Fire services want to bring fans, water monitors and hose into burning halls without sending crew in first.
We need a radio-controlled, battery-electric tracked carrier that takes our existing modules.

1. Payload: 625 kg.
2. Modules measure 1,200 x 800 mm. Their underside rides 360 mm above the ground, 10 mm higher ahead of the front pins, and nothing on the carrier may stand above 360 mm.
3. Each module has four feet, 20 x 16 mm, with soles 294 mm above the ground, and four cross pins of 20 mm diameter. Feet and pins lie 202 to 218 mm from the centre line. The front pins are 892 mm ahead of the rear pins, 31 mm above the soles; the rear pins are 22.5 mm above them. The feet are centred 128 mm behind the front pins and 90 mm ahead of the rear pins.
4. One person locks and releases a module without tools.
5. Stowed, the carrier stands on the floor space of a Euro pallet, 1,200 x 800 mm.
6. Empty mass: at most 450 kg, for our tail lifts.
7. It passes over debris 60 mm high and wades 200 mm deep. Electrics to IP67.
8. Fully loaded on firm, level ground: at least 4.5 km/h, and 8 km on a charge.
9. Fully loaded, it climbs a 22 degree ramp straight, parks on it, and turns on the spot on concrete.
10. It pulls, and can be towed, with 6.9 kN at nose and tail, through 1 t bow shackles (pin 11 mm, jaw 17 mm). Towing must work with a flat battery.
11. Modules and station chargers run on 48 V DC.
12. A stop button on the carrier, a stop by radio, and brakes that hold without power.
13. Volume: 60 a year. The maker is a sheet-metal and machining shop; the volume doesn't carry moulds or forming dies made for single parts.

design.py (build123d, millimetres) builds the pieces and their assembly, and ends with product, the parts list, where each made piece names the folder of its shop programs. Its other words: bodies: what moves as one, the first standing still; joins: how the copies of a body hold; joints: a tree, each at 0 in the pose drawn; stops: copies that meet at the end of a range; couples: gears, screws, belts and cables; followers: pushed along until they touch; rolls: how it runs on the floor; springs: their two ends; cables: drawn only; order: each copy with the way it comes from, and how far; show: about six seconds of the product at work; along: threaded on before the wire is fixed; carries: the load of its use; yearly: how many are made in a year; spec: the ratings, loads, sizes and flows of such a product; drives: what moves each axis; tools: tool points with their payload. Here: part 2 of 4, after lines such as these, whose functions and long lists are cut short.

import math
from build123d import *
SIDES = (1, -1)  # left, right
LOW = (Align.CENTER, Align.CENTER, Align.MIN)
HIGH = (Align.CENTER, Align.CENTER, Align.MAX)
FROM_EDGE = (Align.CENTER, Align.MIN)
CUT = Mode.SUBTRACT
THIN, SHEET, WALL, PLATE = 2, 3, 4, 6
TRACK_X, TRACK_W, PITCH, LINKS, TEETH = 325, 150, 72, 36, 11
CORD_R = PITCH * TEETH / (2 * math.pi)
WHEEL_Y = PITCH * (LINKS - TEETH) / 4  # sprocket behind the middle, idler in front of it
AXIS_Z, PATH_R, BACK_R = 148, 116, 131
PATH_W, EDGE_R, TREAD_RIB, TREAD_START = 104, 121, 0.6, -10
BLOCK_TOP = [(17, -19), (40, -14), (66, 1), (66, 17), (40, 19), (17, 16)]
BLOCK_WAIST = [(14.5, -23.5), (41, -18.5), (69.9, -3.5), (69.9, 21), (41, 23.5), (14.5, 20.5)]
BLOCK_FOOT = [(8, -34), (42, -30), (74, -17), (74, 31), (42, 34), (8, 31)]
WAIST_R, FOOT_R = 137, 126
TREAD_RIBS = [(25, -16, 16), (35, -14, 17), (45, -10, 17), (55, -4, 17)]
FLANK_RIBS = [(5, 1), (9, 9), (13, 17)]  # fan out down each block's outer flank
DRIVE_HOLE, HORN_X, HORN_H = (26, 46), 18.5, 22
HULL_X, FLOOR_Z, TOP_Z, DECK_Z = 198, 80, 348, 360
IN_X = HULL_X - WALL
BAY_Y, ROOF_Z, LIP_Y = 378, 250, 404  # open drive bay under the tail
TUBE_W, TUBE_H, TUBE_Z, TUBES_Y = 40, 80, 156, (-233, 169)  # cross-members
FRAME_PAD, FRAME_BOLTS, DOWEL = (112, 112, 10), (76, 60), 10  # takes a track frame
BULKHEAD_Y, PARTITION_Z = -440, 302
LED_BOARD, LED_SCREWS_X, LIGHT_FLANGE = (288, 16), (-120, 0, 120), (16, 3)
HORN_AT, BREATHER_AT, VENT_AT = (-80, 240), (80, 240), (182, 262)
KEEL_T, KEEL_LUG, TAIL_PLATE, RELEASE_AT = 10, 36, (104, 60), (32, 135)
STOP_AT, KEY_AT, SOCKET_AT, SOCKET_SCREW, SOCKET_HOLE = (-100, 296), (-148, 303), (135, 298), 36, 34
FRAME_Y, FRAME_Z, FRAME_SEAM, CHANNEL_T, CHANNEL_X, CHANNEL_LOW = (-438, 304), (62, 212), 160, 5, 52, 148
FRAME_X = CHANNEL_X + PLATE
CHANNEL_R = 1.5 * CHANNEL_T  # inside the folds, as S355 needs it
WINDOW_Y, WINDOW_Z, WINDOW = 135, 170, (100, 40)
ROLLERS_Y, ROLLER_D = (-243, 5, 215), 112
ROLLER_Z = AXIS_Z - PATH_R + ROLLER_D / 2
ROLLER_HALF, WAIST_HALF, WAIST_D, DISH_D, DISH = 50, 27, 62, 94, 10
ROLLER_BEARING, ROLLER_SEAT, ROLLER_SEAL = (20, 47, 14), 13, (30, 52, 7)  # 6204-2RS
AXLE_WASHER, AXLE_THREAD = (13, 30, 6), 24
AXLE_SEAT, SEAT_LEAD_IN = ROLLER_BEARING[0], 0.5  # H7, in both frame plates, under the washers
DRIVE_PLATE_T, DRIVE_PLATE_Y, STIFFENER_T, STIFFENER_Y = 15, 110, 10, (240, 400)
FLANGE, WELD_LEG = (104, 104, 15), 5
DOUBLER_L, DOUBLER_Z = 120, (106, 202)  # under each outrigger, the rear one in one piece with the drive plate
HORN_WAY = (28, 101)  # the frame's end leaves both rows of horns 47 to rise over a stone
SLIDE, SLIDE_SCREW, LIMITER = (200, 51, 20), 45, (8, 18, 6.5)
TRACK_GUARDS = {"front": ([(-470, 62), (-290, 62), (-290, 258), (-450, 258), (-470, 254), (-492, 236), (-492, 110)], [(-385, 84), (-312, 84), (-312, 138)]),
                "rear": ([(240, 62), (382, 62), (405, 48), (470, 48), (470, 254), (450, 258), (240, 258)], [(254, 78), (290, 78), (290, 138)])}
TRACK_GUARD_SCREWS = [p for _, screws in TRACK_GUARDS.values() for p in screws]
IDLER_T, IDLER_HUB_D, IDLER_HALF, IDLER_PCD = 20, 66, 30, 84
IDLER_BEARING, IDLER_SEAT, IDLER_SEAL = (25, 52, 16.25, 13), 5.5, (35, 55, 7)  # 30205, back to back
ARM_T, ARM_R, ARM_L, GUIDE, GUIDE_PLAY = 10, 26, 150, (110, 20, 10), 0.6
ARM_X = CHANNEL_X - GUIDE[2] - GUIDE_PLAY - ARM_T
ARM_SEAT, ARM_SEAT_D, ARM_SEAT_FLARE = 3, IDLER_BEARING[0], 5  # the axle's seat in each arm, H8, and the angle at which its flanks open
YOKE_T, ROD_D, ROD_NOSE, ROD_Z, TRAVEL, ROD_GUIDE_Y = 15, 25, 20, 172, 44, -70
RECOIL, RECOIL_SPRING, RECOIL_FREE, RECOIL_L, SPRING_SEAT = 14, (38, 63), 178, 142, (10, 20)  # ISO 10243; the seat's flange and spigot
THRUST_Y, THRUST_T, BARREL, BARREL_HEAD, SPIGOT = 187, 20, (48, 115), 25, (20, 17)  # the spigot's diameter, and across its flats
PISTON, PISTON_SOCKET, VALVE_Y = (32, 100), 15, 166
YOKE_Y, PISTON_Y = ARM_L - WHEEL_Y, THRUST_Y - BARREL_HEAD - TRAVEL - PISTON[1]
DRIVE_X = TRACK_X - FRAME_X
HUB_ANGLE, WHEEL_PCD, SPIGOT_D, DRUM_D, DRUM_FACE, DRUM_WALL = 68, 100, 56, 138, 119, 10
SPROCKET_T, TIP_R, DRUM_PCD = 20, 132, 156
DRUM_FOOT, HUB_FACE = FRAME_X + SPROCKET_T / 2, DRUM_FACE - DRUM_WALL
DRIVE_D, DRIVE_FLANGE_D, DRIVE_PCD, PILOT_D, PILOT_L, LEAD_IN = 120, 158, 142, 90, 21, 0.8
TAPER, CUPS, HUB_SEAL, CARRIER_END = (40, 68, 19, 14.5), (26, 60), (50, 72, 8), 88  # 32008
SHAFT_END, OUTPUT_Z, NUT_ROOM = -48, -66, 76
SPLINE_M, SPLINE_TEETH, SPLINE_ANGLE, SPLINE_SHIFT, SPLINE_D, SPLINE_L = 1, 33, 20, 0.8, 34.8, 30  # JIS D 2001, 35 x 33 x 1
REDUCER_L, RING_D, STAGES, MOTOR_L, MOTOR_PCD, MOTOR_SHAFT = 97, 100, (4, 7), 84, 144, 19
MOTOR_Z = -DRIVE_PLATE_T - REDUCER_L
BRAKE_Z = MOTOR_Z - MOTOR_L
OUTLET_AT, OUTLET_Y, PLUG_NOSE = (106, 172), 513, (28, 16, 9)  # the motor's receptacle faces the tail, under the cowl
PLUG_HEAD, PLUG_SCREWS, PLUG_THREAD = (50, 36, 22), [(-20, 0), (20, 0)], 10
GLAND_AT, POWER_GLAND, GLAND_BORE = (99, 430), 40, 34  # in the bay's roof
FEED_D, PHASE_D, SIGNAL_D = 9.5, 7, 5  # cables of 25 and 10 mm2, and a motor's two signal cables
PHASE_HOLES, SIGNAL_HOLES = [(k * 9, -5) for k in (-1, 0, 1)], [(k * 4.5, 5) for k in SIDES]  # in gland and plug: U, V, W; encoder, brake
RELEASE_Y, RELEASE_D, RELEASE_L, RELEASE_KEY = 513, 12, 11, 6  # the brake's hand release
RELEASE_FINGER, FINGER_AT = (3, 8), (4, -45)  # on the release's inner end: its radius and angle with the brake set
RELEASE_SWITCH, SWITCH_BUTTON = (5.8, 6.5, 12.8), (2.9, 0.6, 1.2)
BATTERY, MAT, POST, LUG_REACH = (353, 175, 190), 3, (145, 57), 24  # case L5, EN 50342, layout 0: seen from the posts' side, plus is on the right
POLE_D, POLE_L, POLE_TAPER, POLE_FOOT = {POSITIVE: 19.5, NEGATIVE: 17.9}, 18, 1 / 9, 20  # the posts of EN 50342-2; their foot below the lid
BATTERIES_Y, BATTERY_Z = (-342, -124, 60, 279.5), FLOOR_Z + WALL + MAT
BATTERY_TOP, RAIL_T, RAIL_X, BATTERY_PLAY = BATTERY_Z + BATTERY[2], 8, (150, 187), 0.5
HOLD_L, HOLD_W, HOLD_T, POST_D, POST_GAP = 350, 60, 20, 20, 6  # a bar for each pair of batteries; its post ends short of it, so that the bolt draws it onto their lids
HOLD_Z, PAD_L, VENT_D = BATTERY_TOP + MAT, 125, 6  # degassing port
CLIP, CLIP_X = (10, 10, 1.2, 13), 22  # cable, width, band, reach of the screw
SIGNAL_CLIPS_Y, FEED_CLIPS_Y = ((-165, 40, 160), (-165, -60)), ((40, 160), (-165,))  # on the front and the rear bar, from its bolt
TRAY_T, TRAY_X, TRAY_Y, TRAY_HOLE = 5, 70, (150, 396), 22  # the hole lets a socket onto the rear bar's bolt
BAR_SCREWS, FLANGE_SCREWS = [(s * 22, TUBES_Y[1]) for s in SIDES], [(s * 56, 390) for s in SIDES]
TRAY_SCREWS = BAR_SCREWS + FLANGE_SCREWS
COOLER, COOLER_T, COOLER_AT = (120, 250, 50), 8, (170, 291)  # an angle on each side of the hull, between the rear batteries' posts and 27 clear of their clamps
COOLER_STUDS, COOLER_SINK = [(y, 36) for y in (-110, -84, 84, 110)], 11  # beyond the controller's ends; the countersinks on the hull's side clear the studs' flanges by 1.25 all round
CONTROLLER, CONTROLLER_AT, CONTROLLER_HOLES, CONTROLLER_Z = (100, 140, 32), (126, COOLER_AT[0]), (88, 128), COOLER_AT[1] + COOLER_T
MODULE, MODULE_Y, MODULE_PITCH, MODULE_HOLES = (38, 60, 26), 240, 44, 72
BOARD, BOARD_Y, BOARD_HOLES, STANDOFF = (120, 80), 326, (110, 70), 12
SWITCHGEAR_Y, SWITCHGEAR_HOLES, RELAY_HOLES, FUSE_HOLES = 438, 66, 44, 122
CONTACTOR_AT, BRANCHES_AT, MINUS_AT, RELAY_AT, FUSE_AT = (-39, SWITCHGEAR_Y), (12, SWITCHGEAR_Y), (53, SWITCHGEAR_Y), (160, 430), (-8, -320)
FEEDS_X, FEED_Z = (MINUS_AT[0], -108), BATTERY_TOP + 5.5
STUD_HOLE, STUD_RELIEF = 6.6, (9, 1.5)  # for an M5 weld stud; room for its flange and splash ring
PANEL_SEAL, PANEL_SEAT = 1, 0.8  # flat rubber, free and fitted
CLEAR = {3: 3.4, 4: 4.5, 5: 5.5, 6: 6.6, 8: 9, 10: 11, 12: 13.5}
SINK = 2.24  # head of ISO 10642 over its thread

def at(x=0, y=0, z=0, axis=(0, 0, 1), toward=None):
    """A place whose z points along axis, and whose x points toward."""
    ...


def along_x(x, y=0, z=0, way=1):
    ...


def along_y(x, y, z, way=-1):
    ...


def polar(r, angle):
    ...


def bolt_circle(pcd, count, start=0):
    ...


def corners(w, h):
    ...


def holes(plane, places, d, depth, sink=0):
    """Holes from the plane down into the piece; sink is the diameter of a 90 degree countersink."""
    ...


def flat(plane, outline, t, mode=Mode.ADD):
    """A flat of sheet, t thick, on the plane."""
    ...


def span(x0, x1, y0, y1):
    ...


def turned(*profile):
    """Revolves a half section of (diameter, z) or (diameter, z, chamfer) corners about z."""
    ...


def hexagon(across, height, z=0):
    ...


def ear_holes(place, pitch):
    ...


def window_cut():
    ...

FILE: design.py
def make_frame_plate(outer):
    (y0, y1), low = FRAME_Y, FRAME_Z[0]
    top = FRAME_SEAM if outer else FRAME_Z[1] - 2 * CHANNEL_T
    with BuildPart() as plate:
        flat(Plane.XY, [(y0, top), (y0, low + 28), (y0 + 38, low), (WINDOW_Y - 30, low), (WINDOW_Y - 22, low + 7), (WINDOW_Y + 14, low + 7), (WINDOW_Y + 18, low), (y1, low), (y1, top)], PLATE)
        if outer:
            extrude(window_cut(), PLATE, mode=CUT)
            holes(Plane.XY.offset(PLATE), TRACK_GUARD_SCREWS, 6, PLATE)  # M6, for the track guards
        for z, s in ((PLATE, 1), (0, -1)):
            holes(Plane(at(z=z, axis=(0, 0, s))), [(y, s * ROLLER_Z) for y in ROLLERS_Y], AXLE_SEAT, PLATE, AXLE_SEAT + 2 * SEAT_LEAD_IN)
    return plate.part


def make_frame_end():
    """+x is the outer side."""
    low, top, (way_x, way_z) = FRAME_Z[0] - 3, FRAME_Z[1] + 2, HORN_WAY
    with BuildPart() as plate:
        with BuildSketch() as outline:
            Polygon((FRAME_X, low), (FRAME_X, top), (-FRAME_X, top), (-FRAME_X, way_z), (way_x, way_z), (way_x + 4, low + 6), (way_x + 10, low), align=None)
            fillet(outline.vertices().group_by(Axis.Y)[-1], 6)
        extrude(amount=PLATE / 2, both=True)
    return plate.part


DRIVE_PLATE_R = DRIVE_FLANGE_D / 2 + 3


def drive_plate_outline():
    """About the sprocket's axis."""
    r, y0, knee = DRIVE_PLATE_R, DRIVE_PLATE_Y - WHEEL_Y, ROLLERS_Y[-1] + 20 - WHEEL_Y
    low, high = (z - AXIS_Z for z in DOUBLER_Z)
    return [(0, r), (-r, r), (FRAME_Y[1] - WHEEL_Y, high), (y0, high), (y0, low), (knee, low), (knee + 30, -72), (-r, -r), (0, -r)]


def make_drive_plate():
    """Runs forward under the rear outrigger, so that the drive's overhang passes by the thin frame plate."""
    with BuildPart() as plate:
        with BuildSketch():
            Polygon(*drive_plate_outline(), align=None)
            Circle(DRIVE_PLATE_R)
        extrude(amount=DRIVE_PLATE_T / 2, both=True)
        for s in SIDES:
            holes(Plane(at(z=s * DRIVE_PLATE_T / 2, axis=(0, 0, s))), [(0, 0)], PILOT_D, DRIVE_PLATE_T, PILOT_D + 2 * LEAD_IN)  # H7
        holes(Plane.XY.offset(DRIVE_PLATE_T / 2), DRIVE_SCREWS, CLEAR[8], DRIVE_PLATE_T)
    return plate.part


def make_drive_stiffener():
    """Doubles the drive plate past the frame's end, and reaches round the reducer's flange."""
    with BuildPart() as plate:
        with BuildSketch():
            Polygon(*drive_plate_outline(), align=None)
            offset(amount=-WELD_LEG, kind=Kind.INTERSECTION)
            Polygon(*span(*[y - WHEEL_Y for y in STIFFENER_Y], -DRIVE_PLATE_R, DRIVE_PLATE_R), align=None, mode=Mode.INTERSECT)
            Circle(DRIVE_FLANGE_D / 2 + WELD_LEG, mode=CUT)
        extrude(amount=STIFFENER_T / 2, both=True)
    return plate.part


def make_frame_doubler():
    with BuildPart() as plate:
        with BuildSketch():
            RectangleRounded(DOUBLER_L, DOUBLER_Z[1] - DOUBLER_Z[0], 10)
        extrude(amount=DRIVE_PLATE_T / 2, both=True)
    return plate.part


DRIVE_SCREWS = bolt_circle(DRIVE_PCD, 8, 22.5)
FLANGE_X = HULL_X + FRAME_PAD[2]
OUTRIGGER_L = DRIVE_X - DRIVE_PLATE_T - FLANGE_X - WELD_LEG


def bolting_plate(size, bolt, dowel):
    with BuildSketch() as outline:
        RectangleRounded(*size[:2], 10)
    extrude(outline.sketch, size[2])
    top = Plane.XY.offset(size[2])
    holes(top, corners(*FRAME_BOLTS), bolt, size[2])
    holes(top, [(FRAME_BOLTS[0] / 2, 0)], dowel, size[2])


def make_frame_pad():
    """Welded tight all round."""
    with BuildPart() as pad:
        bolting_plate(FRAME_PAD, CLEAR[12], DOWEL)
    return pad.part


def make_outrigger_flange():
    """Slips over the outrigger, and is welded to it from both faces."""
    with BuildPart() as flange:
        bolting_plate(FLANGE, 12, DOWEL + 1)  # M12
        with BuildSketch():
            RectangleRounded(TUBE_W + 0.4, TUBE_H + 0.4, 2 * WALL + 0.2)
        extrude(amount=FLANGE[2], mode=CUT)
    return flange.part


def cross_plate(t, half=CHANNEL_X - CHANNEL_T, play=0, corner=CHANNEL_R):
    """Stands across the channel, about the push rod's axis."""
    top, low = FRAME_Z[1] - CHANNEL_T - ROD_Z - play, CROSS_LOW
    flat(Plane.XY, [(half, low), (half, top - corner), (half - corner, top), (corner - half, top), (-half, top - corner), (-half, low)], t)


CROSS_LOW = CHANNEL_LOW + 2 - ROD_Z


def make_thrust_plate():
    with BuildPart() as plate:
        cross_plate(THRUST_T)
        holes(Plane.XY.offset(THRUST_T), [(0, 0)], SPIGOT[0] + 0.4, THRUST_T)
        holes(Plane(along_y(0, CROSS_LOW, THRUST_T / 2)), [(0, 0)], 8, -CROSS_LOW)  # M8
    return plate.part


def make_rod_guide():
    with BuildPart() as plate:
        cross_plate(PLATE)
        holes(Plane.XY.offset(PLATE), [(0, 0)], ROD_D + 2, PLATE)
    return plate.part


def make_fork_yoke():
    with BuildPart() as yoke:
        cross_plate(YOKE_T, ARM_X + ARM_T + 4, 1.5, corner=5)
        Cylinder(RECOIL_SPRING[1] / 2, YOKE_T, align=LOW)  # seats the recoil spring
        holes(Plane.XY.offset(YOKE_T), [(0, 0)], ROD_NOSE + 0.4, YOKE_T)
    return yoke.part


def make_fork_guide():
    with BuildPart() as bar:
        Box(*GUIDE)
    return bar.part


SEAT_FLANK = Vector(polar(ARM_SEAT_D / 2, 90 - ARM_SEAT_FLARE))  # where the round of the seat ends
SEAT_MOUTH = SEAT_FLANK + Vector(polar(2 * ARM_R, 180 - ARM_SEAT_FLARE))


def make_fork_arm(side):
    """The idler's axis is z; side gives the countersunk face. The other face has the axle's seat, open to the front, so that the track pulls the axle into it."""
    top, low = FRAME_Z[1] - CHANNEL_T - GUIDE_PLAY - AXIS_Z, ROD_Z + CROSS_LOW - AXIS_Z
    with BuildPart() as arm:
        with BuildSketch():
            Polygon((0, -ARM_R), (GUIDE[0] - 5, -ARM_R), (GUIDE[0] + 12, low), (ARM_L, low), (ARM_L, top), (25, top), polar(ARM_R, 150), align=None)
            Circle(ARM_R)
        extrude(amount=ARM_T / 2, both=True)
        with BuildSketch(Plane.XY.offset(-side * ARM_T / 2)):
            Circle(ARM_SEAT_D / 2)
            Polygon(SEAT_FLANK, SEAT_MOUTH, (SEAT_MOUTH.X, -SEAT_MOUTH.Y), (SEAT_FLANK.X, -SEAT_FLANK.Y), align=None)
        extrude(amount=side * ARM_SEAT, mode=CUT)
        holes(Plane(at(z=side * ARM_T / 2, axis=(0, 0, side))), [(0, 0)], CLEAR[10], ARM_T, 10 * SINK)
    return arm.part


ROD_L, SEAT_AT = PISTON_Y + PISTON_SOCKET - YOKE_Y, YOKE_Y + YOKE_T + RECOIL_L


def make_push_rod():
    """The yoke slides on its nose, between a washer and the shoulder."""
    shoulder = YOKE_T + RECOIL
    with BuildPart() as rod:
        turned((0, 0), (ROD_NOSE, 0, 0.5), (ROD_NOSE, shoulder), (ROD_D, shoulder), (ROD_D, ROD_L, 1), (0, ROD_L))
        holes(Plane(at(axis=(0, 0, -1))), [(0, 0)], 12, AXLE_THREAD + 4)  # M12
    return rod.part


def make_spring_seat():
    """z = 0 takes the spring."""
    (bore, outer), (flange, spigot) = RECOIL_SPRING, SPRING_SEAT
    with BuildPart() as seat:
        turned((ROD_D + 0.2, -spigot, 0.5), (bore - 1, -spigot, 2), (bore - 1, 0), (outer, 0), (outer, flange, 1), (ROD_D + 0.2, flange, 0.5))
    return seat.part


def make_tension_barrel():
    """z = 0 bears on the thrust plate; the grease valve and its nipple point along x, to the window."""
    (d, length), (spigot, across) = BARREL, SPIGOT
    with BuildPart() as barrel:
        turned((0, THRUST_T), (spigot, THRUST_T, 1), (spigot, 0), (d, 0, 1), (d, -length, 1), (PISTON[0], -length), (PISTON[0], -BARREL_HEAD), (0, -BARREL_HEAD))
        with Locations(*[(0, s * (across + spigot) / 2, THRUST_T) for s in SIDES]):
            Box(spigot, spigot, THRUST_T - 3, align=HIGH, mode=CUT)
        valve = Plane(along_x(PISTON[0] / 2 + 3, 0, VALVE_Y - THRUST_Y))
        with BuildSketch(valve):
            RegularPolygon(19 / 2, 6, major_radius=False)
        extrude(amount=16)
        with Locations(valve.location):
            Cylinder(2.4, 24, align=LOW)
            with Locations((0, 0, 22)):
                Cylinder(3.25, 4.5, align=LOW)
    return barrel.part


def make_tension_piston():
    d, length = PISTON[0] - 0.08, PISTON[1]
    with BuildPart() as piston:
        turned((0, length), (d, length, 1), (d, 0, 0.5), (ROD_D + 0.3, 0, 1), (ROD_D + 0.3, PISTON_SOCKET), (0, PISTON_SOCKET))
    return piston.part


def make_track_guard(end):
    """Covers the place where the top run meets the wheel; the rear one reaches round the sprocket's drum. It serves either side."""
    outline, screws = TRACK_GUARDS[end]
    with BuildPart() as guard:
        flat(Plane.XY, outline, WALL)
        top = Plane.XY.offset(WALL)
        if end == "rear":
            holes(top, [(WHEEL_Y, AXIS_Z)], DRUM_D + 16, WALL)
        holes(top, screws, CLEAR[6], WALL)
    return guard.part


def make_track_slide():
    length, high, t = SLIDE
    with BuildPart() as slide:
        with BuildSketch():
            Polygon((-length / 2, 0), (length / 2, 0), (length / 2, high - 14), (length / 2 - 25, high), (25 - length / 2, high), (-length / 2, high - 14), align=None)
        extrude(amount=t / 2, both=True)
        top, places = Plane(along_y(0, high, 0, 1)), [(s * SLIDE_SCREW, 0) for s in SIDES]
        holes(top, places, LIMITER[0], high)
        holes(top, places, 13, high - LIMITER[1])
    return slide.part


# ---------------------------------------------------------------- wheels

TIGHT, CUP_TIGHT = 0.025, 0.04  # ball bearing seats N7 and cup seats P7
CIRCLIP = (49.5, 1.75, 4.4)  # DIN 472 for the rollers' 47 bore: groove, thickness and width
ROLLER_SEAL_Z = ROLLER_HALF - DISH - 1


def make_road_roller():
    """Two circlips serve the bearings as shoulders; each seal stops on a step."""
    bore, face, step, (groove, t, _) = ROLLER_BEARING[1] - TIGHT, ROLLER_HALF - DISH, ROLLER_SEAL_Z - ROLLER_SEAL[2], CIRCLIP
    half = [(WAIST_D, WAIST_HALF), (ROLLER_D, WAIST_HALF), (ROLLER_D, ROLLER_HALF, 2), (DISH_D + 4, ROLLER_HALF), (DISH_D - 4, face), (ROLLER_SEAL[1], face, 1), (ROLLER_SEAL[1], step), (bore, step, 0.6),
            (bore, ROLLER_SEAT + 0.05), (groove, ROLLER_SEAT + 0.05), (groove, ROLLER_SEAT - t - 0.05), (bore, ROLLER_SEAT - t - 0.05)]
    with BuildPart() as roller:
        turned(*half, *[(d, -z, *c) for d, z, *c in reversed(half)])
    return roller.part


def make_axle(bearing, cheek, screw, thread, sink=0):
    """Tapped at both ends, and short of the faces that its screws bear on: they clamp sleeves, inner rings and spacer."""
    d, end = bearing[0] - 0.02, cheek - 0.3
    with BuildPart() as axle:
        turned((0, -end), (d, -end, 0.8), (d, end, 0.8), (0, end))
        for s in SIDES:
            holes(Plane(at(z=s * end, axis=(0, 0, s))), [(0, 0)], screw, thread, sink)
    return axle.part


def make_roller_axle():
    """Lies in both frame plates, which take the roller's load from it: 28 MPa in the seats at 4.9 kN."""
    return make_axle(ROLLER_BEARING, FRAME_X, 12, AXLE_THREAD + 4)  # M12


def make_idler_axle():
    """Lies in the seats of both fork arms, which take the idler's load from it; the countersinks clear the run-out of the screws' threads."""
    return make_axle(IDLER_BEARING, ARM_X + ARM_SEAT, 10, AXLE_THREAD + ARM_SEAT, 10 + 2 * ARM_SEAT)  # M10


def make_spacer(bearing, seat):
    """Between the inner rings; between two cones its length sets their play."""
    bore, outer = bearing[0] + 0.2, bearing[0] + 6
    with BuildPart() as spacer:
        turned((bore, -seat, 0.5), (outer, -seat, 0.3), (outer, seat, 0.3), (bore, seat, 0.5))
    return spacer.part


def make_sleeve(bearing, seal, length):
    """The seal runs on it; z = 0 bears on the inner ring."""
    bore, nose = bearing[0] + 0.1, bearing[0] + 6
    with BuildPart() as sleeve:
        turned((bore, 0, 0.5), (nose, 0), (seal[0], 1), (seal[0], length, 0.8), (bore, length, 0.5))
    return sleeve.part


def make_idler_hub():
    cup, back, step = IDLER_BEARING[1] - CUP_TIGHT, IDLER_T / 2, IDLER_HALF - IDLER_SEAL[2]
    bore = [(IDLER_SEAL[1], IDLER_HALF, 0.8), (IDLER_SEAL[1], step), (cup, step, 0.5), (cup, IDLER_SEAT), (cup - 7, IDLER_SEAT)]
    with BuildPart() as hub:
        turned((IDLER_HUB_D - 0.04, -IDLER_HALF, 1), (IDLER_HUB_D - 0.04, back), (IDLER_PCD + 18, back), (IDLER_PCD + 18, back + 8, 0.5),
               (IDLER_HUB_D, back + 8), (IDLER_HUB_D, IDLER_HALF, 1), *bore, *[(d, -z, *c) for d, z, *c in reversed(bore)])
        holes(Plane.XY.offset(back + 8), IDLER_SCREWS, CLEAR[8], 8)
    return hub.part


IDLER_SCREWS = bolt_circle(IDLER_PCD, 6)


def make_idler_disc():
    rim, half = 2 * PATH_R - 0.1, IDLER_T / 2
    with BuildPart() as disc:
        turned((IDLER_HUB_D, -half), (rim, -half), (rim, half), (IDLER_HUB_D, half, 1))
        holes(Plane.XY.offset(half), IDLER_SCREWS, 8, IDLER_T)  # M8
        holes(Plane.XY.offset(half), bolt_circle(152, 6, 30), 44, IDLER_T)
    return disc.part


def make_sprocket():
    root = PATH_R - 0.1
    tooth = [polar(root, -9), polar(root + 9, -6.2), polar(TIP_R, -2.6), polar(TIP_R, 2.6), polar(root + 9, 6.2), polar(root, 9), (root - 10, 0)]
    with BuildPart() as sprocket:
        with BuildSketch():
            Circle(root)
            with PolarLocations(0, TEETH):
                Polygon(*tooth, align=None)
        extrude(amount=SPROCKET_T / 2, both=True)
        top = Plane.XY.offset(SPROCKET_T / 2)
        holes(top, [(0, 0)], DRUM_D, SPROCKET_T)
        holes(top, DRUM_SCREWS, 8, SPROCKET_T)  # M8
    return sprocket.part


DRUM_SCREWS, WHEEL_BOLTS = bolt_circle(DRUM_PCD, 8), bolt_circle(WHEEL_PCD, 4)


def make_sprocket_drum():
    inner, flange = DRUM_D - 12, DRUM_PCD + 18
    with BuildPart() as drum:
        turned((SPIGOT_D, DRUM_FACE), (DRUM_D, DRUM_FACE, 2), (DRUM_D, DRUM_FOOT + 10), (flange, DRUM_FOOT + 10, 1), (flange, DRUM_FOOT), (DRUM_D - 0.5, DRUM_FOOT),
               (DRUM_D - 0.5, DRUM_FOOT - 6, 1), (inner, DRUM_FOOT - 6, 1), (inner, HUB_FACE), (SPIGOT_D, HUB_FACE, 1))
        holes(Plane.XY.offset(DRUM_FACE), WHEEL_BOLTS, CLEAR[12], DRUM_WALL)
        holes(Plane.XY.offset(DRUM_FOOT + 10), DRUM_SCREWS, CLEAR[8], 10)
    return drum.part


def track_place(s):
    """On the cord line, s along it from the sprocket's top toward the tail; y points to the tail on the top run, z is the height outward from the wheel's axis."""
    arc, s = math.pi * CORD_R, s % (PITCH * LINKS)
    half = Rot(180 * (s >= arc + 2 * WHEEL_Y), 0, 0)
    s %= arc + 2 * WHEEL_Y
    return half * Pos(0, WHEEL_Y, 0) * Rot(-math.degrees(min(s, arc) / CORD_R), 0, 0) * Pos(0, max(s - arc, 0), 0)


def make_track():
    half, top = TRACK_W / 2, AXIS_Z - TREAD_RIB
    first_hole = math.radians(90 - HUB_ANGLE) * CORD_R
    with BuildPart() as block:
        for z, outline in ((FOOT_R, BLOCK_FOOT), (WAIST_R, BLOCK_WAIST), (top, BLOCK_TOP)):
            with BuildSketch(Plane.XY.offset(z)):
                Polygon(*outline, align=None)
        loft()
        (x0, _), (x1, _) = max(BLOCK_TOP), max(BLOCK_FOOT)
        for y0, y1 in FLANK_RIBS:
            with BuildSketch(Plane.XY.offset(top)) as rib:
                Polygon((x0 - 0.3, y0 - 0.8), (x0 + TREAD_RIB, y0), (x0 - 0.3, y0 + 0.8), align=None)
            down = Vector(x1 - x0, y1 - y0, FOOT_R - top)
            extrude(rib.sketch, down.length, dir=down.normalized())
        for x, y0, y1 in TREAD_RIBS:
            flat(Plane(along_y(0, y1, 0)), [(x - 0.8, top), (x + 0.8, top), (x, AXIS_Z)], y1 - y0)
    with BuildPart() as horn:
        for z, size in ((PATH_R + 2, (11, 34)), (PATH_R - HORN_H, (6, 16))):
            with BuildSketch(Plane.XY.offset(z)):
                Rectangle(*size)
        loft(ruled=True)
    edge = [(PATH_W / 2, PATH_R), (half, EDGE_R), (half, BACK_R - 2), (half - 2, BACK_R)]
    with BuildPart() as track:
        with BuildSketch(Plane.XZ.offset(-WHEEL_Y)) as section:
            Polygon(*edge, *[(-x, r) for x, r in reversed(edge)], align=None)
        extrude(section.sketch, 2 * WHEEL_Y, dir=(0, -1, 0))
        revolve(section.sketch, Axis((0, WHEEL_Y, 0), (-1, 0, 0)), 180)
        add(track.part, rotation=(180, 0, 0))
        with Locations(*[track_place(first_hole + (k + 0.5) * PITCH) * Pos(s * (HORN_X + 0.2), 0, 0) for k in range(LINKS) for s in SIDES]):
            add(horn.part)
        for row, shift in ((block.part.mirror(Plane.YZ), 0), (block.part, 0.5)):
            with Locations(*[track_place(TREAD_START + (k + shift) * PITCH) for k in range(LINKS)]):
                add(row)
        with Locations(*[track_place(first_hole + k * PITCH) * Pos(0, 0, CORD_R) for k in range(LINKS)]):
            Box(*DRIVE_HOLE, 30, mode=CUT)
        with Locations((0, 0, -AXIS_Z)):
            Box(2 * TRACK_W, 4 * WHEEL_Y, 10, align=HIGH, mode=CUT)  # the blocks' corners flatten on the floor
    return track.part


# ---------------------------------------------------------------- hub and drive

HUB_BACK = CUPS[1] + TAPER[2]  # where the outer cone bears on the shaft
HUB_NUT_Z, HUB_NUT_H, HUB_SPACER = CUPS[0] - TAPER[2], 9, (CUPS[1] - CUPS[0]) / 2
HUB_SEATS = (40.02, HUB_SEAL[0])  # cones m6, and the seal's land
O_RING_Z = 3 - PILOT_L


def make_hub_carrier():
    cup, barrel = TAPER[1] - CUP_TIGHT, PILOT_D + 2
    with BuildPart() as carrier:
        turned((NUT_ROOM, -PILOT_L, 1), (PILOT_D - 0.04, -PILOT_L, 0.7), (PILOT_D - 0.04, O_RING_Z - 1.35), (PILOT_D - 3.2, O_RING_Z - 1.35), (PILOT_D - 3.2, O_RING_Z + 1.35),
               (PILOT_D - 0.04, O_RING_Z + 1.35), (PILOT_D - 0.04, 0), (DRIVE_FLANGE_D, 0), (DRIVE_FLANGE_D, 14, 1), (barrel + 12, 14), (barrel, 26), (barrel, CARRIER_END, 1),
               (HUB_SEAL[1], CARRIER_END, 0.8), (HUB_SEAL[1], CARRIER_END - HUB_SEAL[2] - 0.5), (cup, CARRIER_END - HUB_SEAL[2] - 0.5, 0.5), (cup, CUPS[1]), (cup - 7, CUPS[1]), (cup - 7, CUPS[0]), (cup, CUPS[0]),
               (cup, HUB_NUT_Z + 2, 1), (NUT_ROOM, HUB_NUT_Z + 2))  # room for a socket on the nut
        holes(Plane.XY.offset(14), DRIVE_SCREWS, 8, 14)  # M8
    return carrier.part


SPLINE_ROOT = SPLINE_M * (SPLINE_TEETH + 2 * SPLINE_SHIFT - 2.5)  # as deep as the hob cuts


def spline_gap(d):
    """Half the width of a gap between the shaft's teeth, at the diameter d."""
    angle, involute = math.radians(SPLINE_ANGLE), lambda a: math.tan(a) - a
    at_pitch = (math.pi / 2 - 2 * SPLINE_SHIFT * math.tan(angle)) / SPLINE_TEETH
    return d / 2 * (at_pitch + involute(math.acos(SPLINE_M * SPLINE_TEETH * math.cos(angle) / d)) - involute(angle))


def spline_gaps(z, length, root, play=0, mode=CUT):
    """Their involute flanks are drawn straight."""
    half, tip = lambda d: spline_gap(d) - play, SPLINE_D + 0.4
    with BuildSketch(Plane.XY.offset(z)) as gaps:
        with PolarLocations(0, SPLINE_TEETH, 180 / SPLINE_TEETH):
            Polygon((root / 2, -half(root)), (tip / 2, -half(tip)), (tip / 2, half(tip)), (root / 2, half(root)), align=None)
    extrude(gaps.sketch, length, mode=mode)


def make_hub_shaft():
    (seat, land), thread, flange, thread_end = HUB_SEATS, TAPER[0], DRUM_D - 14, HUB_NUT_Z - HUB_NUT_H - 3
    neck, spline_end = math.floor(SPLINE_ROOT), SHAFT_END + SPLINE_L
    with BuildPart() as shaft:
        turned((0, SHAFT_END), (SPLINE_D, SHAFT_END, 1), (SPLINE_D, spline_end), (neck, spline_end), (neck, thread_end),
               (thread, thread_end, 1), (thread, HUB_NUT_Z - 1), (thread - 2.3, HUB_NUT_Z - 1), (thread - 2.3, HUB_NUT_Z + 3),  # M40 x 1.5
               (seat, HUB_NUT_Z + 3, 0.5), (seat, HUB_BACK), (land, HUB_BACK, 1), (land, HUB_FACE - 16), (flange, HUB_FACE - 16, 1), (flange, HUB_FACE, 1),
               (SPIGOT_D - 0.2, HUB_FACE), (SPIGOT_D - 0.2, DRUM_FACE + 4, 1), (0, DRUM_FACE + 4))
        holes(Plane.XY.offset(HUB_FACE), WHEEL_BOLTS, 12, 16)  # M12
        spline_gaps(SHAFT_END, SPLINE_L, SPLINE_ROOT)
    return shaft.part


def make_hub_nut():
    with BuildPart() as nut:
        turned((TAPER[0], 0), (50, 0), (58, -2), (58, -HUB_NUT_H), (TAPER[0], -HUB_NUT_H))
        with PolarLocations(29, 4):
            Box(5, 6, 2 * HUB_NUT_H, mode=CUT)
    return nut.part


# Inside a 32008 and a 30205: the cup's slope and its apex; the rollers' lean, reach from the apex, length and count; the cone's corners
TAPERS = {TAPER: ((13.86, -114.3), (12.36, 126.2, 12.9, 22), [(46.6, 0), (46.6, 2.3), (45.2, 2.3), (50.2, 15.6), (54.4, 15.6)]),
          IDLER_BEARING: ((14.04, -82.2), (12.04, 92.1, 10, 16), [(32, 1.25), (32, 3.2), (30.4, 3.2), (34.2, 13.4), (38, 13.4)])}


def make_taper_cup(size):
    (race, apex), (_, outer, _, width) = TAPERS[size][0], size
    slope = math.tan(math.radians(race))
    with BuildPart() as cup:
        turned((outer, 0, 1), (outer, width), (2 * slope * (width - apex) + 0.1, width), (-2 * slope * apex + 0.1, 0))
    return cup.part


def make_taper_cone(size):
    ((race, apex), (lean, reach, long, count), ribs), (bore, _, width, _) = TAPERS[size], size
    half = math.tan(math.radians(race - lean))
    with BuildPart() as cone:
        turned((bore, ribs[0][1]), *ribs, (ribs[-1][0], width), (bore, width, 1))
        with Locations(*[Rot(0, 0, 360 * k / count) * Pos(0, 0, apex) * Rot(0, lean, 0) * Pos(0, 0, reach) for k in range(count)]):
            Cone((reach - long / 2) * half, (reach + long / 2) * half, long)
    return cone.part


def square_flange(z, t):
    with BuildSketch(Plane.XY.offset(z)) as flange:
        Rectangle(DRIVE_D - 3, DRIVE_D - 3)
        Circle(MOTOR_PCD / 2 + 8, mode=Mode.INTERSECT)
    extrude(flange.sketch, t)


MOTOR_SCREWS = bolt_circle(MOTOR_PCD, 4, 45)
STAGE_Z = ((OUTPUT_Z - 18, OUTPUT_Z - 2), (MOTOR_Z + 8, MOTOR_Z + 20))  # the planets of the output stage and of the input stage
SUNS = [RING_D / (ratio - 1) for ratio in STAGES]


def make_reducer_housing():
    face = -DRIVE_PLATE_T
    with BuildPart() as housing:
        square_flange(MOTOR_Z, 12)
        turned((0, face), (DRIVE_FLANGE_D, face), (DRIVE_FLANGE_D, face - 12, 1), (DRIVE_D, face - 12), (DRIVE_D, MOTOR_Z), (0, MOTOR_Z))
        top = Plane.XY.offset(face)
        holes(top, [(0, 0)], PILOT_D, PILOT_L + face + 0.5)
        with Locations(top.location):
            Cone(PILOT_D / 2, PILOT_D / 2 + 0.6, 1.65, align=HIGH, mode=CUT)  # 20 degrees, leads the O-ring in
        holes(top, [(0, 0)], 54.1, 20)
        holes(top.offset(-20), [(0, 0)], RING_D, REDUCER_L - 20 - 4)  # the ring gear
        holes(Plane.XY.offset(MOTOR_Z + 4), [(0, 0)], 80, 4)
        holes(top, DRIVE_SCREWS, CLEAR[8], 12)
        holes(Plane.XY.offset(MOTOR_Z + 12), MOTOR_SCREWS, 8, 12)  # M8
    return housing.part


def planets(stage):
    """Three planets, drawn at their pitch circles."""
    low, high = STAGE_Z[stage]
    with Locations(*[(x, y, low) for x, y in bolt_circle((RING_D + SUNS[stage]) / 2, 3)]):
        Cylinder((RING_D - SUNS[stage]) / 4 - 0.2, high - low, align=LOW)
        with Locations((0, 0, -1.9)):
            Cylinder(6, high - low + 3.9, align=LOW)

def make_reducer_output():
    top, low, bore = HUB_NUT_Z - HUB_NUT_H - 7, OUTPUT_Z - 1, SPLINE_D + 0.2
    with BuildPart() as output:
        turned((bore, top, 1), (54, top), (54, -DRIVE_PLATE_T - 20.1), (64, -DRIVE_PLATE_T - 20.1), (64, OUTPUT_Z + 10), (RING_D - 8, OUTPUT_Z + 10), (RING_D - 8, low), (bore, low))
        planets(0)
        spline_gaps(SHAFT_END - 1, SPLINE_L + 1, bore - 2 * SPLINE_M, 0.04, Mode.ADD)
    return output.part


def make_reducer_stage():
    low = STAGE_Z[1][1] + 1
    with BuildPart() as stage:
        turned((0, OUTPUT_Z - 1.1), (SUNS[0], OUTPUT_Z - 1.1), (SUNS[0], low + 5), (RING_D - 20, low + 5), (RING_D - 20, low), (0, low))
        planets(1)
    return stage.part


def make_reducer_sun():
    with BuildPart() as sun:
        turned((0, STAGE_Z[1][1] + 0.9), (SUNS[1], STAGE_Z[1][1] + 0.9), (SUNS[1], MOTOR_Z + 7), (32, MOTOR_Z + 7), (32, MOTOR_Z - 10), (MOTOR_SHAFT, MOTOR_Z - 10), (MOTOR_SHAFT, MOTOR_Z + 5), (0, MOTOR_Z + 5))
        with Locations((MOTOR_SHAFT / 2 - 2, 0, MOTOR_Z - 10)):
            Box(4, 12, 15, align=(Align.MIN, Align.CENTER, Align.MIN))  # drives on the motor shaft's flat
    return sun.part


MOTOR_BEARING, MOTOR_SEATS = (20, 42, 12), (MOTOR_Z - 24, BRAKE_Z + 2)  # 6004
STATOR, STATOR_Z, BRAKE, COVER_L = (106, 66, 28), MOTOR_Z - 62, (103, 38), 54
ENCODER_L, PLUG_KEY = 7, (4, 3)


def plug_nose(play=0):
    """The outline of the motor plug's nose, with its key."""
    wide, high, _ = PLUG_NOSE
    with BuildSketch() as nose:
        RectangleRounded(wide + play, high + play, 4)
        with Locations((0, high / 2)):
            Rectangle(PLUG_KEY[0] + play, PLUG_KEY[1] + play)
    return nose.sketch


def receptacle(side):
    return drive(side).inverse() * motor_outlet(side)


def make_motor_case(side):
    outlet = receptacle(side)
    with BuildPart() as case:
        square_flange(MOTOR_Z - 12, 12)
        turned((0, MOTOR_Z + 3), (79.9, MOTOR_Z + 3, 0.5), (79.9, MOTOR_Z), (DRIVE_D, MOTOR_Z), (DRIVE_D, BRAKE_Z + 8), (DRIVE_D - 8, BRAKE_Z + 8), (DRIVE_D - 8, BRAKE_Z), (0, BRAKE_Z))
        with Locations(outlet):
            Box(*PLUG_HEAD, align=HIGH)
        extrude(outlet * plug_nose(0.2), -PLUG_NOSE[2] - 0.5, mode=CUT)
        holes(Plane(outlet), PLUG_SCREWS, 4, PLUG_THREAD)  # M4
        holes(Plane.XY.offset(MOTOR_Z + 3), [(0, 0)], MOTOR_BEARING[1], 27)
        holes(Plane.XY.offset(MOTOR_Z + 3), [(0, 0)], MOTOR_BEARING[1] - 6, MOTOR_L + 3)
        holes(Plane.XY.offset(MOTOR_SEATS[0] - 2), [(0, 0)], STATOR[0], MOTOR_SEATS[0] - MOTOR_SEATS[1] - 15)
        holes(Plane.XY.offset(MOTOR_SEATS[1] + 13), [(0, 0)], MOTOR_BEARING[1], 13)
        holes(Plane.XY.offset(MOTOR_Z), MOTOR_SCREWS, CLEAR[8], 12)
    return case.part


def make_motor_stator():
    outer, bore, stack = STATOR
    with BuildPart() as stator:
        turned((bore, 0), (bore + 4, 0), (bore + 4, -6, 2), (outer - 6, -6, 2), (outer - 6, 0), (outer, 0), (outer, stack), (outer - 6, stack), (outer - 6, stack + 6, 2), (bore + 4, stack + 6, 2), (bore + 4, stack), (bore, stack))
        with PolarLocations(bore / 2, 12):
            Box(3, 2.5, stack, align=LOW, mode=CUT)
    return stator.part


def make_motor_rotor():
    d, low, high = MOTOR_BEARING[0], MOTOR_SEATS[1] + MOTOR_BEARING[2], MOTOR_SEATS[0]
    with BuildPart() as rotor:
        turned((0, MOTOR_Z + 4), (MOTOR_SHAFT, MOTOR_Z + 4, 0.5), (MOTOR_SHAFT, MOTOR_Z - 11), (d, MOTOR_Z - 11), (d, high), (d + 6, high), (d + 6, STATOR_Z + STATOR[2]), (STATOR[1] - 1.2, STATOR_Z + STATOR[2]),
               (STATOR[1] - 1.2, STATOR_Z), (d + 6, STATOR_Z), (d + 6, low), (d, low), (d, BRAKE_Z), (MOTOR_SHAFT, BRAKE_Z), (MOTOR_SHAFT, BRAKE_Z - BRAKE[1] - ENCODER_L, 0.5), (0, BRAKE_Z - BRAKE[1] - ENCODER_L))
        with Locations((MOTOR_SHAFT / 2 - 2, 0, MOTOR_Z - 10.5)):
            Box(4, 14, 15, align=(Align.MIN, Align.CENTER, Align.MIN), mode=CUT)
    return rotor.part


def make_brake_magnet():
    """Coil body and armature plate, on three sleeves."""
    with BuildPart() as brake:
        turned((31, -7), (BRAKE[0] - 1, -7), (BRAKE[0] - 1, -13), (BRAKE[0], -13), (BRAKE[0], -BRAKE[1], 1), (31, -BRAKE[1]))
        with Locations(*bolt_circle(90, 3, 90)):
            Cylinder(4.5, 7, align=HIGH)
    return brake.part


def make_brake_disc():
    with BuildPart() as disc:
        turned((MOTOR_SHAFT, -0.1), (79, -0.1), (79, -6.9), (30, -6.9), (30, -20), (MOTOR_SHAFT, -20))
    return disc.part


def make_encoder_ring():
    with BuildPart() as ring:
        turned((MOTOR_SHAFT, -1), (41, -1), (41, -ENCODER_L), (MOTOR_SHAFT, -ENCODER_L))
    return ring.part


def make_encoder_reader():
    with BuildPart() as reader:
        with Locations((0, 33.5, 0)):
            Box(30, 25, ENCODER_L, align=HIGH)
    return reader.part


def release_sector(angle, play, mode):
    with BuildSketch(Plane.XZ) as section:
        Polygon(*span(RELEASE_D / 2 - 1, RELEASE_D / 2 + 2 + play, -5 - play, -2 + play), align=None)
    return revolve(section.sketch, Axis.Z, angle, mode=mode)


def make_brake_cover(side):
    """Its boss carries the hand release, which faces the tail."""
    boss = (drive(side) * Pos(0, 0, BRAKE_Z)).inverse() * brake_release(side)
    with BuildPart() as cover:
        turned((0, 8), (DRIVE_D, 8), (DRIVE_D, 4 - COVER_L, 5), (0, 4 - COVER_L))
        with Locations(boss):
            Cylinder(RELEASE_D / 2 + 4, 16, align=HIGH)
            Cylinder(RELEASE_D / 2, 16, align=HIGH, mode=CUT)
        with Locations(boss):
            add(release_sector(180, 0.1, Mode.PRIVATE), mode=CUT)
        with Locations((0, 0, 8)):
            Cylinder(DRIVE_D / 2 - 4, COVER_L + 1, align=HIGH, mode=CUT)
    return cover.part


def make_brake_release():
    """A quarter turn with a hexagon key lifts the armature, and takes the finger off the release switch; the yoke to the armature is left out."""
    with BuildPart() as cam:
        turned((0, 0), (RELEASE_D - 0.08, 0, 0.5), (RELEASE_D - 0.08, -RELEASE_L), (0, -RELEASE_L))
        release_sector(90, 0, Mode.ADD)
        with Locations((*polar(*FINGER_AT), -RELEASE_L)):
            Cylinder(RELEASE_FINGER[0] / 2, RELEASE_FINGER[1], align=HIGH)
        extrude(*hexagon(RELEASE_KEY, 7, -7), mode=CUT)
    return cam.part


def make_release_switch():
    """On the back of the brake's magnet, about the release's axis. It is closed only while the finger holds its button in, as drawn."""
    (x, y), z = polar(*FINGER_AT), -RELEASE_L - RELEASE_FINGER[1] + 2.5
    back, top = RELEASE_AT[0] - (DRIVE_X + BRAKE_Z - BRAKE[1]), y - RELEASE_FINGER[0] / 2
    with BuildPart() as switch:
        with Locations((back, top - SWITCH_BUTTON[1], z + 2.3)):
            Box(*RELEASE_SWITCH, align=(Align.MIN, Align.MAX, Align.MAX))
        with Locations((x, top, z)):
            Box(*SWITCH_BUTTON, align=(Align.CENTER, Align.MAX, Align.CENTER))
    return switch.part


def make_motor_plug():
    """Ends the flexible motor lead, which leaves its head along +y; z = 0 meets the receptacle, and two screws lock it. Its contacts and seal are left out."""
    with BuildPart() as plug:
        Box(*PLUG_HEAD, align=LOW)
        extrude(plug_nose(), -PLUG_NOSE[2])
        chamfer(plug.edges().group_by(Axis.Z)[-1], 1)
        chamfer(plug.edges().group_by(Axis.Z)[0], 0.8)
        holes(Plane.XY.offset(PLUG_HEAD[2]), PLUG_SCREWS, CLEAR[4], PLUG_HEAD[2])
    return plug.part


# ---------------------------------------------------------------- batteries and electrics

def make_battery():
    with BuildPart() as battery:
        Box(*BATTERY, align=LOW)
        fillet(battery.edges().filter_by(Axis.Z), 6)
        with Locations(*[(s * (POST[0] + 8), POST[1] + 8, BATTERY[2]) for s in SIDES]):
            Box(64, 64, POLE_FOOT, align=HIGH, mode=CUT)
        for pole, d in POLE_D.items():
            with Locations((-pole * POST[0], POST[1], BATTERY[2] - POLE_FOOT)):
                Cone(d / 2, (d - POLE_L * POLE_TAPER) / 2, POLE_L, align=LOW)
        for s in SIDES:
            holes(Plane(along_x(s * BATTERY[0] / 2, 0, VENT_AT[1] - BATTERY_Z, s)), [(0, 0)], VENT_D, 8)
    return battery.part


VENT_ARM, VENT_BORE, HOSE_BORE, HOSES = 14, 3, 4, {"Front": 146, "Short": 174, "Long": 208}


def make_vent_fitting(arms):
    """Its stem goes along -z into a battery's degassing port; the hose goes on along x. Without arms it is the plug of the other port."""
    out = VENT_AT[0] - BATTERY[0] / 2
    with BuildPart() as fitting:
        turned((0, -7), (VENT_D, -7, 0.5), (VENT_D, 0), (VENT_D + 2, 0), (VENT_D + 2, out + 3.5 if arms else 1.5), (0, out + 3.5 if arms else 1.5))
        for s in arms:
            with Locations(along_x(0, 0, out, s)):
                Cylinder(HOSE_BORE / 2 + 0.2, VENT_ARM, align=LOW)
        for s in arms:
            holes(Plane(along_x(s * VENT_ARM, 0, out, s)), [(0, 0)], VENT_BORE, VENT_ARM + 1)
        if arms:
            holes(Plane.XY.offset(out + 2), [(0, 0)], HOSE_BORE, out + 9)
    return fitting.part


GAS_VENT_L, MEMBRANE_Z = 9, -6.5


def make_gas_vent():
    """Its body and barb stay inside the hull; the membrane in its nose lets gas out and no water in."""
    barb = HOSE_BORE + 0.4
    with BuildPart() as vent:
        turned((0, MEMBRANE_Z), (8, MEMBRANE_Z), (8, -GAS_VENT_L), (12, -GAS_VENT_L, 0.6), (12, 1), (barb, 1), (barb, 7 + VENT_ARM), (0, 7 + VENT_ARM))
        extrude(*hexagon(17, 7))
        holes(Plane.XY.offset(7 + VENT_ARM), [(0, 0)], VENT_BORE, VENT_ARM + 7)
        holes(Plane.XY, [(0, 0)], 8, -MEMBRANE_Z - 0.5)
    return vent.part


def make_vent_hose(length):
    with BuildPart() as hose:
        Cylinder(VENT_D / 2, length)
        Cylinder(HOSE_BORE / 2, length, mode=CUT)
    return hose.part


POST_H = HOLD_Z - POST_GAP - TUBE_Z - TUBE_H / 2


def make_battery_post():
    with BuildPart() as post:
        Cylinder(POST_D / 2, POST_H, align=LOW)
        holes(Plane.XY.offset(POST_H), [(0, 0)], 8, 18)  # M8
    return post.part


def make_battery_terminal(pole):
    """Post clamp with its boot; z = 0 is the post's foot, and the cable leaves along +x. A minus clamp doesn't go down on a plus post."""
    low, top, bore = 2, 31, lambda z: POLE_D[pole] - z * POLE_TAPER
    with BuildPart() as terminal:
        turned((bore(low), low), (30, low), (30, top, 3), (0, top), (0, POLE_L), (bore(POLE_L), POLE_L))
        with Locations(along_x(0, 0, FEED_Z - BATTERY_TOP + POLE_FOOT)):
            Cylinder(5.4, LUG_REACH, align=LOW)
    return terminal.part


def make_battery_mat():
    with BuildPart() as mat:
        Box(*BATTERY[:2], MAT, align=LOW)
    return mat.part


def make_battery_rail():
    """A comb that takes the batteries' corners; it serves either side."""
    with BuildPart() as rail:
        with BuildSketch():
            Polygon(*span(*RAIL_X, BULKHEAD_Y + 1, BAY_Y - WALL - 0.5), align=None)
            with Locations(*[(0, y) for y in BATTERIES_Y]):
                Rectangle(BATTERY[0] + 2 * BATTERY_PLAY, BATTERY[1] + 2 * BATTERY_PLAY, mode=CUT)
        extrude(amount=RAIL_T / 2, both=True)
    return rail.part


BAR_CLIPS = [(x, tube, y) for x, rows in ((CLIP_X, SIGNAL_CLIPS_Y), (-CLIP_X, FEED_CLIPS_Y)) for tube, row in zip(TUBES_Y, rows) for y in row]
CLIPS = [(x, tube + y) for x, tube, y in BAR_CLIPS]


def make_battery_bar():
    """Rocks on its bolt, so that it bears on both batteries of a pair whatever their heights; it serves either pair."""
    with BuildPart() as bar:
        Box(HOLD_W, HOLD_L, HOLD_T, align=LOW)
        top = Plane.XY.offset(HOLD_T)
        holes(top, [(0, 0)], CLEAR[8], HOLD_T)
        holes(top, [(x, y - TUBES_Y[0]) for x, y in ear_holes(FUSE_AT, FUSE_HOLES)] + [(x, y - TUBES_Y[1]) for x, y in BAR_SCREWS], 5, 12)  # M5
        holes(top, sorted({(x - math.copysign(CLIP[3], x), y) for x, _, y in BAR_CLIPS}), 4, 12)  # M4
    return bar.part


def make_battery_pad():
    with BuildPart() as pad:
        Box(HOLD_W, PAD_L, MAT, align=HIGH)
    return pad.part


def make_cooling_angle():
    """Carries a motor controller's heat into the hull's side; x = 0 lies on that side, and it serves either."""
    wide, length, high = COOLER
    with BuildPart() as angle:
        with BuildSketch(Plane.XZ):
            Polygon((0, 0), (wide, 0), (wide, COOLER_T), (COOLER_T, COOLER_T), (COOLER_T, high), (0, high), align=None)
        extrude(amount=length / 2, both=True)
        holes(Plane(along_x(0, way=-1)), [(y, -z) for y, z in COOLER_STUDS], STUD_HOLE, COOLER_T, COOLER_SINK)
        holes(Plane.XY.offset(COOLER_T), [(IN_X - CONTROLLER_AT[0] + x, y) for x, y in corners(*CONTROLLER_HOLES)], 4, COOLER_T)  # M4
    return angle.part


def controller_screws():
    return [(s * CONTROLLER_AT[0] + a, CONTROLLER_AT[1] + b) for s in SIDES for a, b in corners(*CONTROLLER_HOLES)]


def module_screws():
    return [(k * MODULE_PITCH, MODULE_Y + s * MODULE_HOLES / 2) for k in (-1, 0, 1) for s in SIDES]


BOARD_SCREWS = [(k * BOARD_HOLES[0] / 2, s * BOARD_HOLES[1] / 2) for k in (-1, 0, 1) for s in SIDES]
BOARD_POSTS = [(a, BOARD_Y + b) for a, b in BOARD_SCREWS]


def make_electronics_tray():
    with BuildPart() as tray:
        with BuildSketch():
            with Locations((0, TRAY_Y[0])):
                RectangleRounded(2 * TRAY_X, TRAY_Y[1] - TRAY_Y[0], 4, align=FROM_EDGE)
        extrude(amount=TRAY_T)
        top = Plane.XY.offset(TRAY_T)
        holes(top, TRAY_SCREWS, CLEAR[5], TRAY_T)
        holes(top, [(0, TUBES_Y[1])], TRAY_HOLE, TRAY_T)
        holes(top, module_screws(), 4, TRAY_T)  # M4
        holes(top, BOARD_POSTS, 4.2, TRAY_T)
    return tray.part


CONTROLLER_POLES, POLE_Z = {"B+": -32, "B-": -16, "U": 0, "V": 16, "W": 32}, 18
SIGNAL_SOCKET, SIGNAL_PORTS = (30, 16, 9), {"CAN": -8, "encoder": 8}


def make_motor_controller():
    """Five power terminals face the tail; the signal socket is on top."""
    w, l, h = CONTROLLER
    with BuildPart() as unit:
        Box(w, l, 5, align=LOW)
        Box(w, l - 24, h, align=LOW)
        chamfer(unit.edges().group_by(Axis.Z)[-1], 3)
        with Locations(*[along_y(x, l / 2 - 12, POLE_Z, 1) for x in CONTROLLER_POLES.values()]):
            Cylinder(6, 4, align=LOW)
        with Locations((0, 0, h)):
            Box(*SIGNAL_SOCKET, align=LOW)
        holes(Plane.XY.offset(5), corners(*CONTROLLER_HOLES), CLEAR[4], 5)
    return unit.part


def make_potted_unit(size, pitch, studs, stud_d, top, hole=STUD_HOLE):
    """A sealed box with two ears along y, and its terminals or sockets on top."""
    w, l, h = size
    with BuildPart() as unit:
        Box(min(w, 24), pitch + 12, 3, align=LOW)
        Box(w, l, h, align=LOW)
        chamfer(unit.edges().group_by(Axis.Z)[-1], 2)
        with Locations(*[(x, y, h) for x, y in studs]):
            Cylinder(stud_d / 2, top - h, align=LOW)
        holes(Plane.XY.offset(3), ear_holes((0, 0), pitch), hole, 3)
        if hole == STUD_HOLE:
            holes(Plane(at(axis=(0, 0, -1))), ear_holes((0, 0), pitch), *STUD_RELIEF)
    return unit.part


# Sealed units and their terminals
PORT, PORT_TOP = (9, 20), 30
MODULE_PORTS = corners(2 * PORT[0], 2 * PORT[1])
FUSE, FUSE_STUDS, FUSE_TOP = (38, 110, 22), [(0, -25.5), (0, 25.5)], 36  # M8 studs at the 51 of a bolt-down fuse: from the battery, to the key switch
CONTACTOR, CONTACTOR_STUDS, CONTACTOR_TOP = (52, 52, 54), [(0, 12.5), (0, -12.5), (16, 0)], 70  # from the key switch, to the controllers; coil and mirror contact
BRANCHES, BRANCH_STUDS, RELAY, RELAY_STUDS, SMALL_TOP = (34, 52, 30), [(-9, 17), (9, 17), (0, -17)], (30, 30, 30), [(-7, 7), (7, 7), (0, -7)], 36  # in, to the socket; to the converter, or coil
MINUS, MINUS_STUDS, MINUS_TOP = (26, 52, 16), [(0, -15), (0, 15)], 31


def make_control_board():
    with BuildPart() as board:
        Box(*BOARD, 1.6, align=LOW)
        holes(Plane.XY.offset(1.6), BOARD_SCREWS, 3.2, 1.6)
    return board.part


def make_standoff():
    with BuildPart() as post:
        turned((3, 0), (4.2, 0), (4.2, STANDOFF), (3, STANDOFF))
    return post.part


STOP_DEEP, KEY_DEEP, KEY_CHAMBER, KEY_STUD = 47, 58, (46, 26), (14, 15)  # the key switch's studs: from its axis, and across their boots


def make_stop_button():
    """z = 0 lies on its seal."""
    with BuildPart() as button:
        turned((0, 11), (29.5, 11, 1.2), (29.5, 0), (22, 0), (22, -13), (0, -13))
    return button.part


def make_stop_head():
    with BuildPart() as head:
        turned((0, 11), (18, 11), (18, 20), (30, 20, 1.5), (30, 31), (26, 36), (18, 39), (9, 39), (7, 38), (0, 38))
    return head.part


def make_key_switch():
    with BuildPart() as switch:
        turned((0, 11), (19, 11, 0.6), (19, 9), (30, 9, 1.5), (30, 0), (22, 0), (22, -16), (0, -16))
        with Locations((0, 11.5, -1)):
            Box(3, 2.4, 3, align=HIGH)
        with Locations((0, 0, 11)):
            Box(2, 8, 8, align=HIGH, mode=CUT)
    return switch.part


def make_contacts(barrel, carrier, blocks, deep):
    """A carrier that clips on the barrel's end, with its contact blocks."""
    with BuildPart() as contacts:
        with Locations((0, 0, -barrel)):
            Box(*carrier, align=HIGH)
            Box(*blocks, deep - barrel, align=HIGH)
    return contacts.part


def make_key_contacts():
    """The master switch's contact chamber, with an M8 stud above and below its axis."""
    (d, length), (offset, boot) = KEY_CHAMBER, KEY_STUD
    with BuildPart() as chamber:
        turned((0, -16), (d, -16, 1), (d, -16 - length, 1), (0, -16 - length))
        with Locations(*[(0, s * offset, -KEY_DEEP) for s in SIDES]):
            Cylinder(boot / 2, KEY_DEEP - 17, align=LOW)
    return chamber.part


LIGHT_PLUG, LIGHT_BARREL = (10, 30), 10  # M8 connector


def make_light_socket():
    """z = 0 lies on its seal; its thread goes into the light carrier, and its barrel through the hull."""
    d, t = LIGHT_FLANGE
    with BuildPart() as socket:
        turned((0, t + 9), (12, t + 9, 0.6), (12, t), (d, t), (d, 0), (12, 0), (12, -5), (8, -5), (8, -LIGHT_BARREL - 8, 0.5), (0, -LIGHT_BARREL - 8))
        extrude(*hexagon(10, LIGHT_BARREL - 5, -LIGHT_BARREL))
    return socket.part


def make_light_plug():
    d, length = LIGHT_PLUG
    with BuildPart() as plug:
        turned((8, 0), (d, 0), (d, length - 8), (6, length), (0, length), (0, 8.5), (8, 8.5))
    return plug.part


def make_breather():
    with BuildPart() as breather:
        extrude(*hexagon(17, 4))
        turned((0, -10), (12, -10, 0.6), (12, 1), (16, 1), (16, 7, 1), (0, 7))
    return breather.part


HORN_BODY, HORN_NOSE = 26, 14


def make_horn():
    """Its body stays inside the hull; its threaded nose sounds through the front wall."""
    with BuildPart() as horn:
        turned((0, HORN_BODY), (44, HORN_BODY, 2), (44, 0), (28, 0), (28, -HORN_NOSE, 0.6), (12, -HORN_NOSE), (12, 4 - HORN_NOSE), (0, 4 - HORN_NOSE))
    return horn.part


SOCKET_FLANGE = [(-44, -5), (-26, -21), (26, -21), (44, -5), (44, 5), (26, 21), (-26, 21), (-44, 5)]


def make_socket_gasket():
    with BuildPart() as gasket:
        flat(Plane.XY, SOCKET_FLANGE, PANEL_SEAL)
        holes(Plane.XY.offset(PANEL_SEAL), [(0, 0)], SOCKET_HOLE, PANEL_SEAL)
        holes(Plane.XY.offset(PANEL_SEAL), [(s * SOCKET_SCREW, 0) for s in SIDES], STUD_RELIEF[0], PANEL_SEAL)
    return gasket.part


def make_socket():
    """Charging and module socket with its sprung flap."""
    with BuildPart() as socket:
        flat(Plane.XY, SOCKET_FLANGE, 5)
        with BuildSketch():
            RectangleRounded(54, 36, 5)
        extrude(amount=26)
        with BuildSketch(Plane.XY.offset(26)):
            RectangleRounded(58, 40, 5)
            with Locations((0, -23)):
                Rectangle(14, 12)
        extrude(amount=5)
        with Locations(along_x(0, 21, 25)):
            Cylinder(3.5, 44)
        Cylinder(SOCKET_HOLE / 2 - 0.5, 22, align=HIGH)
        holes(Plane.XY.offset(5), [(s * SOCKET_SCREW, 0) for s in SIDES], STUD_HOLE, 5)
        holes(Plane(at(axis=(0, 0, -1))), [(s * SOCKET_SCREW, 0) for s in SIDES], *STUD_RELIEF)
    return socket.part


def make_aerial():
    with BuildPart() as aerial:
        turned((0, 32), (24, 32, 4), (28, 0), (10, 0), (10, -10), (0, -10))
    return aerial.part


def make_gland(d, across, high, thread, bore):
    with BuildPart() as gland:
        extrude(*hexagon(across, 7))
        turned((0, -thread), (d, -thread, 0.6), (d, 1), (across - 3, 1), (across - 3, high, across / 10), (0, high))
        extrude(*hexagon(across, high / 3, 8))
        holes(Plane.XY.offset(high), [(0, 0)], bore, high + thread)
    return gland.part


GLAND_INSERT, INSERT_Z = (38, 14), 13


def make_power_gland():
    with BuildPart() as gland:
        add(make_gland(POWER_GLAND, 46, 32, 10, GLAND_BORE))
        holes(Plane.XY.offset(INSERT_Z + GLAND_INSERT[1]), [(0, 0)], *GLAND_INSERT)
    return gland.part


def make_gland_insert():
    """Closes round the five cores of a motor lead, once their lugs and plugs have passed the gland; its slits are left out."""
    d, high = GLAND_INSERT
    with BuildPart() as insert:
        Cylinder(d / 2, high, align=LOW)
        holes(Plane.XY.offset(high), PHASE_HOLES, PHASE_D, high)
        holes(Plane.XY.offset(high), SIGNAL_HOLES, SIGNAL_D, high)
    return insert.part


def make_grommet(hole, bore, panel):
    with BuildPart() as grommet:
        turned((bore, 2), (hole + 4, 2, 1), (hole + 4, 0), (hole, 0), (hole, -panel), (hole + 1.4, -panel), (hole - 1, -panel - 3), (bore, -panel - 3))
    return grommet.part


# ---------------------------------------------------------------- standard parts

SHACKLE_PIN, SHACKLE_BAR, SHACKLE_JAW, BOW_R, BOW_DROP = 11, 10, 17, 18, 30


def make_shackle_bow():
    """The pin's axis is x."""
    leg, blend = (SHACKLE_JAW + SHACKLE_BAR) / 2 + 0.3, 14
    knee = math.sqrt((blend + BOW_R) ** 2 - (leg + blend) ** 2) - BOW_DROP
    join = ((leg + blend) * BOW_R / (blend + BOW_R), (knee + BOW_DROP) * BOW_R / (blend + BOW_R) - BOW_DROP)
    with BuildPart() as bow:
        with BuildLine(Plane.XZ):
            Line((leg, -7), (leg, knee))
            TangentArc((leg, knee), join, tangent=(0, -1))
            ThreePointArc(join, (0, -BOW_DROP - BOW_R), (-join[0], join[1]))
            TangentArc((-leg, knee), (-join[0], join[1]), tangent=(0, -1))
            Line((-leg, -7), (-leg, knee))
        with BuildSketch(Plane.XY.offset(-7)):
            with Locations((leg, 0)):
                Circle(SHACKLE_BAR / 2)
        sweep()
        for s in SIDES:
            with BuildPart(mode=Mode.PRIVATE) as eye:
                with Locations(along_x(s * leg)):
                    Cylinder(12, SHACKLE_BAR + 0.6)
                chamfer(eye.edges().filter_by(GeomType.CIRCLE), 0.25)
            add(eye.part)
            holes(Plane(along_x(s * 20, way=s)), [(0, 0)], SHACKLE_PIN + 0.4 * (s > 0), 12)
    return bow.part


SHACKLE_HALF = SHACKLE_JAW / 2 + SHACKLE_BAR + 0.6
